We sell calculating aids to abacus schools, shops and collectors, and want our own wooden soroban, the Japanese bead abacus with a dividing bar. It will be used flat on a desk, for hours at a time, and kept standing on a shelf.

1. Volume: 2,000 a year.
2. It must add two 11-digit amounts and show the total. A column must be able to show ten while a carry is pending.
3. The user must find the middle column without counting from the edge.
4. Counted and uncounted beads must stand at least 6 mm apart. Moving a bead must not disturb the next column.
5. Beads stay where they are put on a desk sloping up to 10°. Clearing to zero takes no more than two movements.
6. Size: at most 320 mm long, 120 mm high and 42 mm deep, everything included. Mass: at most 360 g.
7. Loads: 100 N from a hand leaning anywhere on the upper long edge as it stands; 50 N along a column when beads are pushed hard home; 50 N from a thumb pressing down on a bead.
8. Rooms run from 30 to 80 % relative humidity. Beads must not bind, and the frame must not rock on the desk.
9. No sharp edges or steps where hands rest.
10. Factory cost: at most €45. Most of that will be labour, so repeated work must be short.
11. The maker is a small woodworking shop. Tooling money covers jigs and stock cutters, with no specially ground profile cutters.

# The design

**Columns, beads and the outline**

Two 11-digit amounts can give a 12-digit total. A middle column needs an odd count, so there are 13 rods. At a pitch of 20.9 mm the frame is 286 mm long; 15 rods would make it 328 mm, over the limit.

One five-bead and five ones show ten. The height adds up as two 6.5 mm rails, a 6.5 mm beam, a 69 mm lower bay and an 18.5 mm upper bay: 107 mm. With beads 11.5 mm long, the ones move 69 − 57.5 = 11.5 mm and the five moves 7 mm.

**Where the loads go**

A bead pushed home loads the beam across its long span. A hand on the top edge bends the rail. A thumb on a bead bends its rod, worst in the middle of the lower bay.

| Choice | Option | Result |
|---|---|---|
| Beads per rod | 1 + 4 | Shows nine at most: fails |
| | 2 + 5 | 118.5 mm high, which fits, but 13 more beads to turn for no need |
| | **1 + 5** | Shows ten |
| Middle support | None | 50 N bows the 273 mm beam 4.7 mm, against a 7 mm stroke |
| | Beam 14 mm thick | Stiff enough, but 100 N still bows the unpropped rail over 5 mm |
| | **Batten behind the beads** | Halves both spans to 126 mm |
| Corners | Plain mitre | Little long-grain glue area |
| | Row of fingers | The back's groove shows outside unless stopped; the rounded front edge does not turn the corner cleanly |
| | **Mitre with one finger** | Hides the groove; adds about 42 mm² of long-grain cheek |
| Rod | 3 mm maple | About 325 MPa: breaks |
| | 2.5 mm brass | About 560 MPa: bends for good |
| | **3 mm hard-drawn brass** | About 325 MPa against a yield of at least 450 MPa |

**Beads that move freely and stay put**

Each bead is a double cone, 17.6 mm across its rounded rim. The slope gives a fingertip something to push on, and 6 mm end flats pass the push along the stack. Rims on neighbouring rods are 3.3 mm apart, or 2.3 mm with both beads at the limit of their play.

The bore is 4 mm on a 3 mm rod. Even a 5 % change in the bore takes only 0.2 mm of that play. There is no detent, because clearing relies on tilting: the frame is tipped towards the user, then a finger along the beam sends the fives up. Friction alone holds a bead. At an assumed coefficient of 0.3 it slides at arctan 0.3 = 17°.

**Rods held by the beam**

The rods are driven through 2.9 mm holes in the beam, which fixes their pitch. Their ends sit 4 mm deep in blind rail holes, 3.1 mm across, with 2 mm of wood beyond. Each tip stops 0.5 mm short of the hole's floor, so a rod cannot hold a corner joint open. Countersinks help 13 tips enter together.

For the thumb load, taking the rod as simply supported, 50 × 69 / 4 = 862 N·mm. Over a section modulus of 2.65 mm³ that is 325 MPa. The rod bows about 0.8 mm. Rims start 3.7 mm from the batten, so they stay clear even with the bore's 0.5 mm of side play.

The mass limit rules out 4 mm rods, which would add about 60 g to a 320 g product.

**Batten, beam and back**

The batten is 21 mm wide and 7 mm thick. Its shoulders prop both rails, and a 3 mm deep housing carries the beam. Between supports, 50 N gives the beam 50 × 126 / 4 = 1,575 N·mm. That is about 14 MPa through a rod hole, with a bow of 0.5 mm.

Twin tenons at each end of the beam give four long-grain cheeks, where a single tenon gives two. Small vees mark every rod but the middle one.

A 3 mm plywood back is glued into grooves all round and keeps the frame square. A solid board 99 mm wide that moved 1.5 % would need 1.5 mm, and the grooves leave 1 mm in all. The back sits 6 mm above the desk, so only the frame's rear rim touches.

From the front, the depth is bead 17.6, gap 3.7, batten 7, back 3 and rim 6: 37.3 mm.

**Making 156,000 beads and 2,000 frames**

The cost aim sets the bead: plain maple dowel, straight cones, one chucking. At an estimated 5 s of cutting each, 78 beads take 6.5 minutes per abacus. It also favours stained cherry over costlier dark woods.

| Piece | No. | Material | Process | What it asks of the shape |
|---|---|---|---|---|
| Rail | 2 | Cherry | Planed, routed, drilled, mitred, oiled | Holes, slot and groove all reached from the inner face |
| End, left and right | 1 + 1 | Cherry | Planed, routed, mitred, oiled | Same thickness as the rail, for 45° mitres; rounded mortise corners |
| Beam | 1 | Cherry | Sawn, milled, oiled | Tenons rounded to fill routed mortises |
| Batten | 1 | Cherry | Sawn, milled, oiled | Rounded tenons |
| Back | 1 | Plywood | Sawn, stained | Plain rectangle |
| Rod | 13 | Brass C260 wire | Straightened, cut, chamfered, tumbled | Stock diameter |
| Bead | 78 | Maple | Drilled, turned, parted, tumbled | Grain along the bore; no knife edges |

The wire, dowel and plywood are bought in stock sizes. Fingers, tenons and the housing have 0.1 mm of total play; shoulders and mitres close.

**One glue-up round the beads**

1. Drive the rods into the beam against a stop.
2. With the beam lying flat, thread one bead on each short end and five on each long end.
3. Glue the batten to the beam.
4. Fit the top rail over the rods and the batten's tenon, slide in the back, then fit the bottom rail.
5. Push the ends on sideways over the fingers, beam tenons and back. Clamp square.
6. Sand the joints flush, including steps of about 0.3 mm where the ends' curved front edges meet the rails. Oil again.

**Check against the brief**

1. Volume: to be tested. At 5 s each, 156,000 beads take about 217 hours of cutting a year; gluing and hand sanding need a timed batch.
2. Digits and carry: met, with 13 columns that each show ten.
3. Middle column: marked by its missing vee. The vees are only 0.8 mm wide, so legibility is to be tested.
4. Separation: met, at 7 mm and 11.5 mm against 6 mm. Rims clear the next column by 2.3 mm at worst; fingering is to be tested.
5. Slope and clearing: two movements clear it. Holding at 10° is to be tested, since friction is assumed. A knock or a steeper slope will move beads, which is the price of having no detent.
6. Size and mass: met, at 286 × 107 × 37.3 mm and about 320 g, against 320 × 120 × 42 mm and 360 g.
7. Loads:
   - Hand, 100 N: met. The rail sees about 20 MPa between props, counting only 22 mm of its depth as sound, and cherry breaks at about 85 MPa; the batten's shoulder sees 100 / 42 = 2.4 MPa, and cherry crushes across the grain at about 4.8 MPa. The rail may bow 0.5 to 0.8 mm, enough to touch the rod tips, which then share the load.
   - Beads pushed home, 50 N: met in bending, against the same 85 MPa; bearing is to be tested. The beam sees 14 MPa; its tenons see about 0.19 × 50 × 126 / 36 = 33 MPa in bending if the ends hold them rigidly. The rods lie forward of both tenons, so a push beside an end puts up to 94 N on the front one, about 4 MPa in bearing. That is close to crushing, and damp weakens the wood, so the joint must be tried at 80 % humidity; if it dents, the front tenon must be wider.
   - Thumb, 50 N: met, at 325 MPa in the rod against a yield of at least 450 MPa.
8. Humidity: bead freedom is met, with 1 mm of play, of which a 5 % change takes 0.2 mm. Rocking is to be tested over a damp and dry cycle.
9. Edges: met once the mitre steps are sanded, which is hand work on every frame. The front has a crown of 4 mm radius, the rear edges and outer corners 1.5 mm rounds, and the beam 0.3 mm chamfers.
10. Cost: not costed. Materials and timed labour must be added up against the €45 limit before release. Plain dowel beads, plywood, stained cherry and one finger per corner serve it.
11. Maker: met. Every profile comes from stock cutters or straight turning.

design.py (build123d, millimetres) builds the pieces and their assembly, and ends with product, the parts list, where each made piece names the folder of its shop programs. Its other words: bodies: what moves as one, the first standing still; joins: how the copies of a body hold; joints: a tree, each at 0 in the pose drawn; stops: copies that meet at the end of a range; order: each copy with the way it comes from, and how far; show: about six seconds of the product at work; carries: the load of its use; yearly: how many are made in a year; spec: the ratings, loads, sizes and flows of such a product; tolerances: datums, sizes and fits that matter, by piece.

FILE: design.py
"""Wooden soroban: 13 rods, each with one upper and five lower beads, standing on its lower rail."""
from math import sqrt

from build123d import *

# Frame; depths (y) count from the crown of the rails
LENGTH, HEIGHT, DEPTH = 286, 107, 33
WALL = 6.5
CROWN_R = 4  # rounded front edge
EDGE_R = 1.5  # outer corners, and the rear edges
SWELL_R = 550  # the front edge of each end swells forward between the mitres
SWELL_Y = sqrt(SWELL_R**2 - ((HEIGHT - WALL) / 2) ** 2)
SWELL = SWELL_R - SWELL_Y
INSIDE_L, INSIDE_H = LENGTH - 2 * WALL, HEIGHT - 2 * WALL
FINGER_W, FINGER_Y = 4, 14.5  # each mitre is locked by a finger of the rail, which runs through the end
CORNER_R = 1.2  # corners of tenons and mortises
GLUE = 0.1  # whole play of a finger or tenon, a push fit; shoulders and mitres close

# Rods
RODS, PITCH = 13, 20.9
ROD_D, ROD_Y = 3, 4.5
ROD_L, ROD_CHAMFER = 102, 0.5
BEAM_HOLE_D = 2.9  # the rods are driven tight into the beam
RAIL_HOLE_D, RAIL_HOLE_DEPTH, LEAD_IN_D = 3.1, 4.5, 4.4  # blind, countersunk holes take their ends
ROD_XS = [(i - RODS // 2) * PITCH for i in range(RODS)]

# Beads
ONES = 5  # lower beads on a rod
BEAD_L, BEAD_FLAT_D, BEAD_BORE = 11.5, 6, 4
RIM_APEX, RIM_R = 9, 0.5  # radius at which the two cones meet, and the round on that rim

# Beam
BEAM_T, BEAM_Y, BEAM_Z = 6.5, 1, 75.5
BEAM_W = 19
BEAM_BREAK = 0.3  # on the front edges, which a finger runs along
TENON_W, TENON_T, TENON_YS = 3.5, 6, (9.75, 15.75)  # twin tenons run through each end
MORTISE_X = BEAM_Z + (BEAM_T - HEIGHT) / 2
MARK_DEPTH = 0.4
MARK_XS = [x for x in ROD_XS if x]

# Back and batten
BACK_Y = 24  # the back's ends are covered, and leave no seam on the sides
BACK_T, BACK_ROOM = 3, 0.5  # the back is glued in a groove all round, and braces the corners
GROOVE_W, GROOVE_DEPTH = 3.2, 3
BACK_L, BACK_H = (inside + 2 * (GROOVE_DEPTH - BACK_ROOM) for inside in (INSIDE_L, INSIDE_H))
BATTEN_W, BATTEN_TENON_T = 21, 5  # a tenon runs through each rail
BATTEN_T = 7  # between the shoulders that prop the rails
SLOT_W, SLOT_T, SLOT_Y = BATTEN_W + GLUE, BATTEN_TENON_T + GLUE, BACK_Y - BATTEN_TENON_T / 2
HOUSING_W, HOUSING_Z = BEAM_T + GLUE, BEAM_Z + BEAM_T / 2  # the batten carries the middle of the beam
HOUSING_WEB = BACK_Y - BEAM_Y - BEAM_W

BEAD_ZS = [WALL + i * BEAD_L for i in range(ONES)] + [BEAM_Z + BEAM_T]
ONE_STROKE = BEAM_Z - WALL - ONES * BEAD_L
FIVE_STROKE = HEIGHT - WALL - BEAD_ZS[-1] - BEAD_L

ON_FLOOR = (Align.CENTER, Align.CENTER, Align.MIN)
FROM_FRONT = (Align.CENTER, Align.MIN, Align.MIN)


def grooved_board(length):
    """A side of the frame along x, outer face on z = 0, before its joints are cut."""
    with BuildPart() as board:
        with Locations((0, -SWELL)):
            Box(length, DEPTH + SWELL, WALL, align=FROM_FRONT)
        fillet(board.edges().filter_by(Axis.X).group_by(Axis.Y)[-1], EDGE_R)
        with BuildSketch(Plane.XZ) as side:
            Rectangle(length, WALL, align=(Align.CENTER, Align.MIN))
            fillet(side.vertices().group_by(Axis.Y)[0], EDGE_R)
        extrude(amount=DEPTH, both=True, mode=Mode.INTERSECT)
        with Locations((0, BACK_Y, WALL - GROOVE_DEPTH)):
            Box(length, GROOVE_W, GROOVE_DEPTH, align=FROM_FRONT, mode=Mode.SUBTRACT)
    return board.part


def mitre_waste(length, y):
    """The two corners that the mitres take off a board, as a section at depth y."""
    with BuildSketch(Plane.XZ.offset(-y)) as waste:
        Rectangle(length, WALL, align=(Align.CENTER, Align.MIN))
        Trapezoid(length, WALL, 45, align=(Align.CENTER, Align.MIN), mode=Mode.SUBTRACT)
    return waste.sketch


def crown_waste(y):
    """The section that is cut away in front of a crown at depth y."""
    with BuildSketch(Plane.YZ) as waste:
        with Locations((y, WALL / 2)):
            Rectangle(2 * CROWN_R, WALL)
        with Locations((y + CROWN_R, WALL / 2)):
            Circle(CROWN_R, mode=Mode.SUBTRACT)
            Rectangle(CROWN_R, WALL, mode=Mode.SUBTRACT)
    return waste.sketch


def make_rail():
    with BuildPart() as rail:
        add(grooved_board(LENGTH))
        for side in -1, 1:
            extrude(mitre_waste(LENGTH, FINGER_Y + side * FINGER_W / 2), DEPTH, dir=(0, side, 0), mode=Mode.SUBTRACT)
        extrude(crown_waste(0), LENGTH / 2, both=True, mode=Mode.SUBTRACT)
        with Locations([(x, ROD_Y, WALL) for x in ROD_XS]):
            CounterSinkHole(RAIL_HOLE_D / 2, LEAD_IN_D / 2, RAIL_HOLE_DEPTH, 90)
        with BuildSketch(), Locations((0, SLOT_Y)):
            RectangleRounded(SLOT_W, SLOT_T, CORNER_R)
        extrude(amount=WALL, mode=Mode.SUBTRACT)
    return rail.part


def make_end(hand):
    """hand is -1 for the left end and 1 for the right."""
    with BuildPart() as end:
        add(grooved_board(HEIGHT))
        extrude(mitre_waste(HEIGHT, 0), DEPTH, both=True, mode=Mode.SUBTRACT)
        revolve(crown_waste(-SWELL), Axis((0, SWELL_Y, 0), (0, 0, 1)), mode=Mode.SUBTRACT)
        with BuildSketch():
            with Locations((-HEIGHT / 2, FINGER_Y), (HEIGHT / 2, FINGER_Y)):
                Rectangle(2 * WALL + GLUE, FINGER_W + GLUE)
            with Locations([(hand * MORTISE_X, y) for y in TENON_YS]):
                RectangleRounded(TENON_T + GLUE, TENON_W + GLUE, CORNER_R)
        extrude(amount=WALL, mode=Mode.SUBTRACT)
    return end.part


def make_left_end():
    return make_end(-1)


def make_right_end():
    return make_end(1)


def make_beam():
    with BuildPart() as beam:
        Box(INSIDE_L, BEAM_W, BEAM_T, align=FROM_FRONT)
        chamfer(beam.edges().filter_by(Axis.X).group_by(Axis.Y)[0], BEAM_BREAK)
        with BuildSketch(Plane.YZ), Locations([(y - BEAM_Y, BEAM_T / 2) for y in TENON_YS]):
            RectangleRounded(TENON_W, TENON_T, CORNER_R)
        extrude(amount=LENGTH / 2, both=True)
        with Locations([(x, ROD_Y - BEAM_Y, BEAM_T) for x in ROD_XS]):
            Hole(BEAM_HOLE_D / 2)
        with BuildSketch(), Locations([(x, 0) for x in MARK_XS]):
            RegularPolygon(MARK_DEPTH, 4)
        extrude(amount=BEAM_T, mode=Mode.SUBTRACT)
    return beam.part


def make_back():
    with BuildPart() as back:
        Box(BACK_L, BACK_T, BACK_H, align=(Align.CENTER, Align.MIN, Align.CENTER))
    return back.part


def make_batten():
    """Along z, rear face on y = 0."""
    with BuildPart() as batten:
        with BuildSketch():
            RectangleRounded(BATTEN_W, BATTEN_TENON_T, CORNER_R, align=(Align.CENTER, Align.MAX))
        extrude(amount=HEIGHT)
        with Locations((0, 0, WALL)):
            Box(BATTEN_W, BATTEN_T, INSIDE_H, align=(Align.CENTER, Align.MAX, Align.MIN))
        with Locations((0, -HOUSING_WEB, HOUSING_Z)):
            Box(BATTEN_W, BATTEN_T, HOUSING_W, align=(Align.CENTER, Align.MAX, Align.CENTER), mode=Mode.SUBTRACT)
    return batten.part


def make_rod():
    with BuildPart() as rod:
        Cylinder(ROD_D / 2, ROD_L, align=ON_FLOOR)
        chamfer(rod.edges().filter_by(GeomType.CIRCLE), ROD_CHAMFER)
    return rod.part


def make_bead():
    with BuildPart() as bead:
        with BuildSketch(Plane.XZ) as section:
            Polygon((0, 0), (BEAD_FLAT_D / 2, 0), (RIM_APEX, BEAD_L / 2), (BEAD_FLAT_D / 2, BEAD_L), (0, BEAD_L), align=None)
            fillet(section.vertices().sort_by(Axis.X)[-1], RIM_R)
        revolve(axis=Axis.Z)
        Hole(BEAD_BORE / 2)
    return bead.part


if __name__ == "__main__":
    rail, rod, bead = make_rail(), make_rod(), make_bead()
    assembly = Compound(children=[
        Location((0, 0, 0)) * rail,  # Rail-1
        Location((0, 0, HEIGHT), (0, 180, 0)) * rail,  # Rail-2
        Location((-LENGTH / 2, 0, HEIGHT / 2), (0, 90, 0)) * make_left_end(),  # Left end-1
        Location((LENGTH / 2, 0, HEIGHT / 2), (0, -90, 0)) * make_right_end(),  # Right end-1
        Location((0, BEAM_Y, BEAM_Z)) * make_beam(),  # Beam-1
        Location((0, BACK_Y, HEIGHT / 2)) * make_back(),  # Back-1
        Location((0, BACK_Y, 0)) * make_batten(),  # Batten-1
        *[Location((x, ROD_Y, (HEIGHT - ROD_L) / 2)) * rod for x in ROD_XS],  # Rod
        *[Location((x, ROD_Y, z)) * bead for z in BEAD_ZS for x in ROD_XS],  # Bead
    ])

# Rows of beads count from the lower rail; the last row holds the fives
COLUMNS = range(1, RODS + 1)
ROWS = range(ONES + 1)


def bead_copy(column, row):
    return f"Bead-{row * RODS + column}"


def bead_name(column, row):
    return f"rod {column} " + ("five" if row == ONES else f"one {ONES - row}")


def lift(column, row):
    return bead_name(column, row) + ".slide"


def bead_slide(column, row):
    """A lower bead can rise once those above it have gone to the beam."""
    return {"name": bead_name(column, row), "type": "turn-slide", "on": "frame", "moves": bead_name(column, row),
            "at": [ROD_XS[column - 1], ROD_Y, BEAD_ZS[row] + BEAD_L / 2], "axis": [0, 0, 1],
            "range": [0, FIVE_STROKE if row == ONES else ONE_STROKE],
            "after": {lift(column, above): ONE_STROKE for above in range(row + 1, ONES)}}


def bead_stops(column, row):
    """A bead meets its neighbours on the rod, or the beam or a rail."""
    stack = ["Rail-1", *[bead_copy(column, r) for r in range(ONES)], "Beam-1", bead_copy(column, ONES), "Rail-2"]
    i = stack.index(bead_copy(column, row))
    return [{"joint": lift(column, row), "at": at, "between": [stack[i], other]}
            for at, other in zip(bead_slide(column, row)["range"], (stack[i - 1], stack[i + 1]))]


def reading(digits):
    """Where all beads stand to show these digits; a rod holds up to ten."""
    places = {}
    for column, digit in zip(COLUMNS, map(int, digits)):
        five = digit >= ONES
        places[lift(column, ONES)] = 0 if five else FIVE_STROKE
        places |= {lift(column, row): ONE_STROKE if ONES - row <= digit - five * ONES else 0 for row in range(ONES)}
    return places


# An addition: clear the frame, set the first number, add the second rod by rod, carry the tens
FIRST, SECOND = "1234567890123", "3210543210321"
ADDITION = ["0" * RODS, FIRST, [int(a) + int(b) for a, b in zip(FIRST, SECOND)], str(int(FIRST) + int(SECOND))]

product = {
    "name": "Wooden soroban abacus",
    "yearly": 2000,
    # The woods are stained to these shades under their oil, and the glued frame is sanded flush outside and
    # oiled again; only the pieces' oil is a step of its own
    "pieces": {
        "Rail": {"folder": "rail", "material": "cherry", "finish": "mahogany"},
        "Left end": {"folder": "left_end", "material": "cherry", "finish": "mahogany"},
        "Right end": {"folder": "right_end", "material": "cherry", "finish": "mahogany"},
        "Beam": {"folder": "beam", "material": "cherry", "finish": "rosewood"},
        "Back": {"folder": "back", "material": "plywood", "finish": "#38261a stained wood"},
        "Batten": {"folder": "batten", "material": "cherry", "finish": "rosewood"},
        "Rod": {"folder": "rod", "material": "brass C260", "finish": "#968868 brass"},  # hard-drawn wire, yield 450 MPa or more
        "Bead": {"folder": "bead", "material": "maple", "finish": "mahogany"},
    },
    "bodies": {"frame": ["Rail-1"], **{bead_name(c, r): [bead_copy(c, r)] for c in COLUMNS for r in ROWS}},
    "joins": [
        *[[rail, other, "glue"] for rail in ("Rail-1", "Rail-2") for other in ("Left end-1", "Right end-1", "Batten-1")],
        *[["Beam-1", other, "glue"] for other in ("Left end-1", "Right end-1", "Batten-1")],
        *[["Back-1", other, "glue"] for other in ("Rail-1", "Rail-2", "Left end-1", "Right end-1", "Batten-1")],
        *[[f"Rod-{c}", "Beam-1", "press"] for c in COLUMNS],
    ],
    "joints": [bead_slide(c, r) for c in COLUMNS for r in ROWS],
    "stops": [stop for c in COLUMNS for r in ROWS for stop in bead_stops(c, r)],
    # Rods are driven into the beam against a stop, and take their beads lying flat. The frame is then glued round
    # them in one go; the ends go on last, over fingers, tenons and back
    "order": [
        {"put": ["Beam-1"]},
        {"put": [f"Rod-{c}" for c in COLUMNS], "from": [0, 0, -1], "travel": 30},
        {"put": [bead_copy(c, ONES) for c in COLUMNS], "from": [0, 0, 1], "travel": 30},
        *[{"put": [bead_copy(c, r) for c in COLUMNS], "from": [0, 0, -1], "travel": BEAM_Z} for r in reversed(range(ONES))],
        {"put": ["Batten-1"], "from": [0, 1, 0], "travel": 20},
        {"put": ["Rail-2"], "from": [0, 0, 1], "travel": 20},
        {"put": ["Back-1"], "path": [[0, 0, -WALL], [0, 20, 0]]},
        {"put": ["Rail-1"], "from": [0, 0, -1], "travel": 20},
        {"put": ["Left end-1"], "from": [-1, 0, 0], "travel": 20},
        {"put": ["Right end-1"], "from": [1, 0, 0], "travel": 20},
    ],
    "show": [{"move": reading(digits), "seconds": 1.5} for digits in ADDITION],
    "tolerances": {"Rail": {"datums": [[0, 2 * ROD_Y, WALL], [PITCH, BACK_Y, WALL - 1], [SLOT_W / 2, SLOT_Y, WALL / 2]]},
                   "Beam": {"datums": [[0, BEAM_W / 2, BEAM_T], [0, 0, BEAM_T / 2], [INSIDE_L / 2, ROD_Y, BEAM_T / 2]]}},
    "carries": [{"on": ["Rail-2"], "newtons": 100}],  # a hand leaning on the frame
    "spec": {"size": [LENGTH, None, HEIGHT], "grams": 320,
             "loads": [{"on": "Beam-1", "newtons": 50, "way": [0, 0, 1]},  # beads pushed hard home
                       {"on": "Beam-1", "newtons": 50, "way": [0, 0, 1], "at": [3 * PITCH, ROD_Y, BEAM_Z]},  # and between its supports
                       {"on": "Rod-7", "newtons": 50, "way": [0, 1, 0]}]},  # a thumb pressed on a bead
}
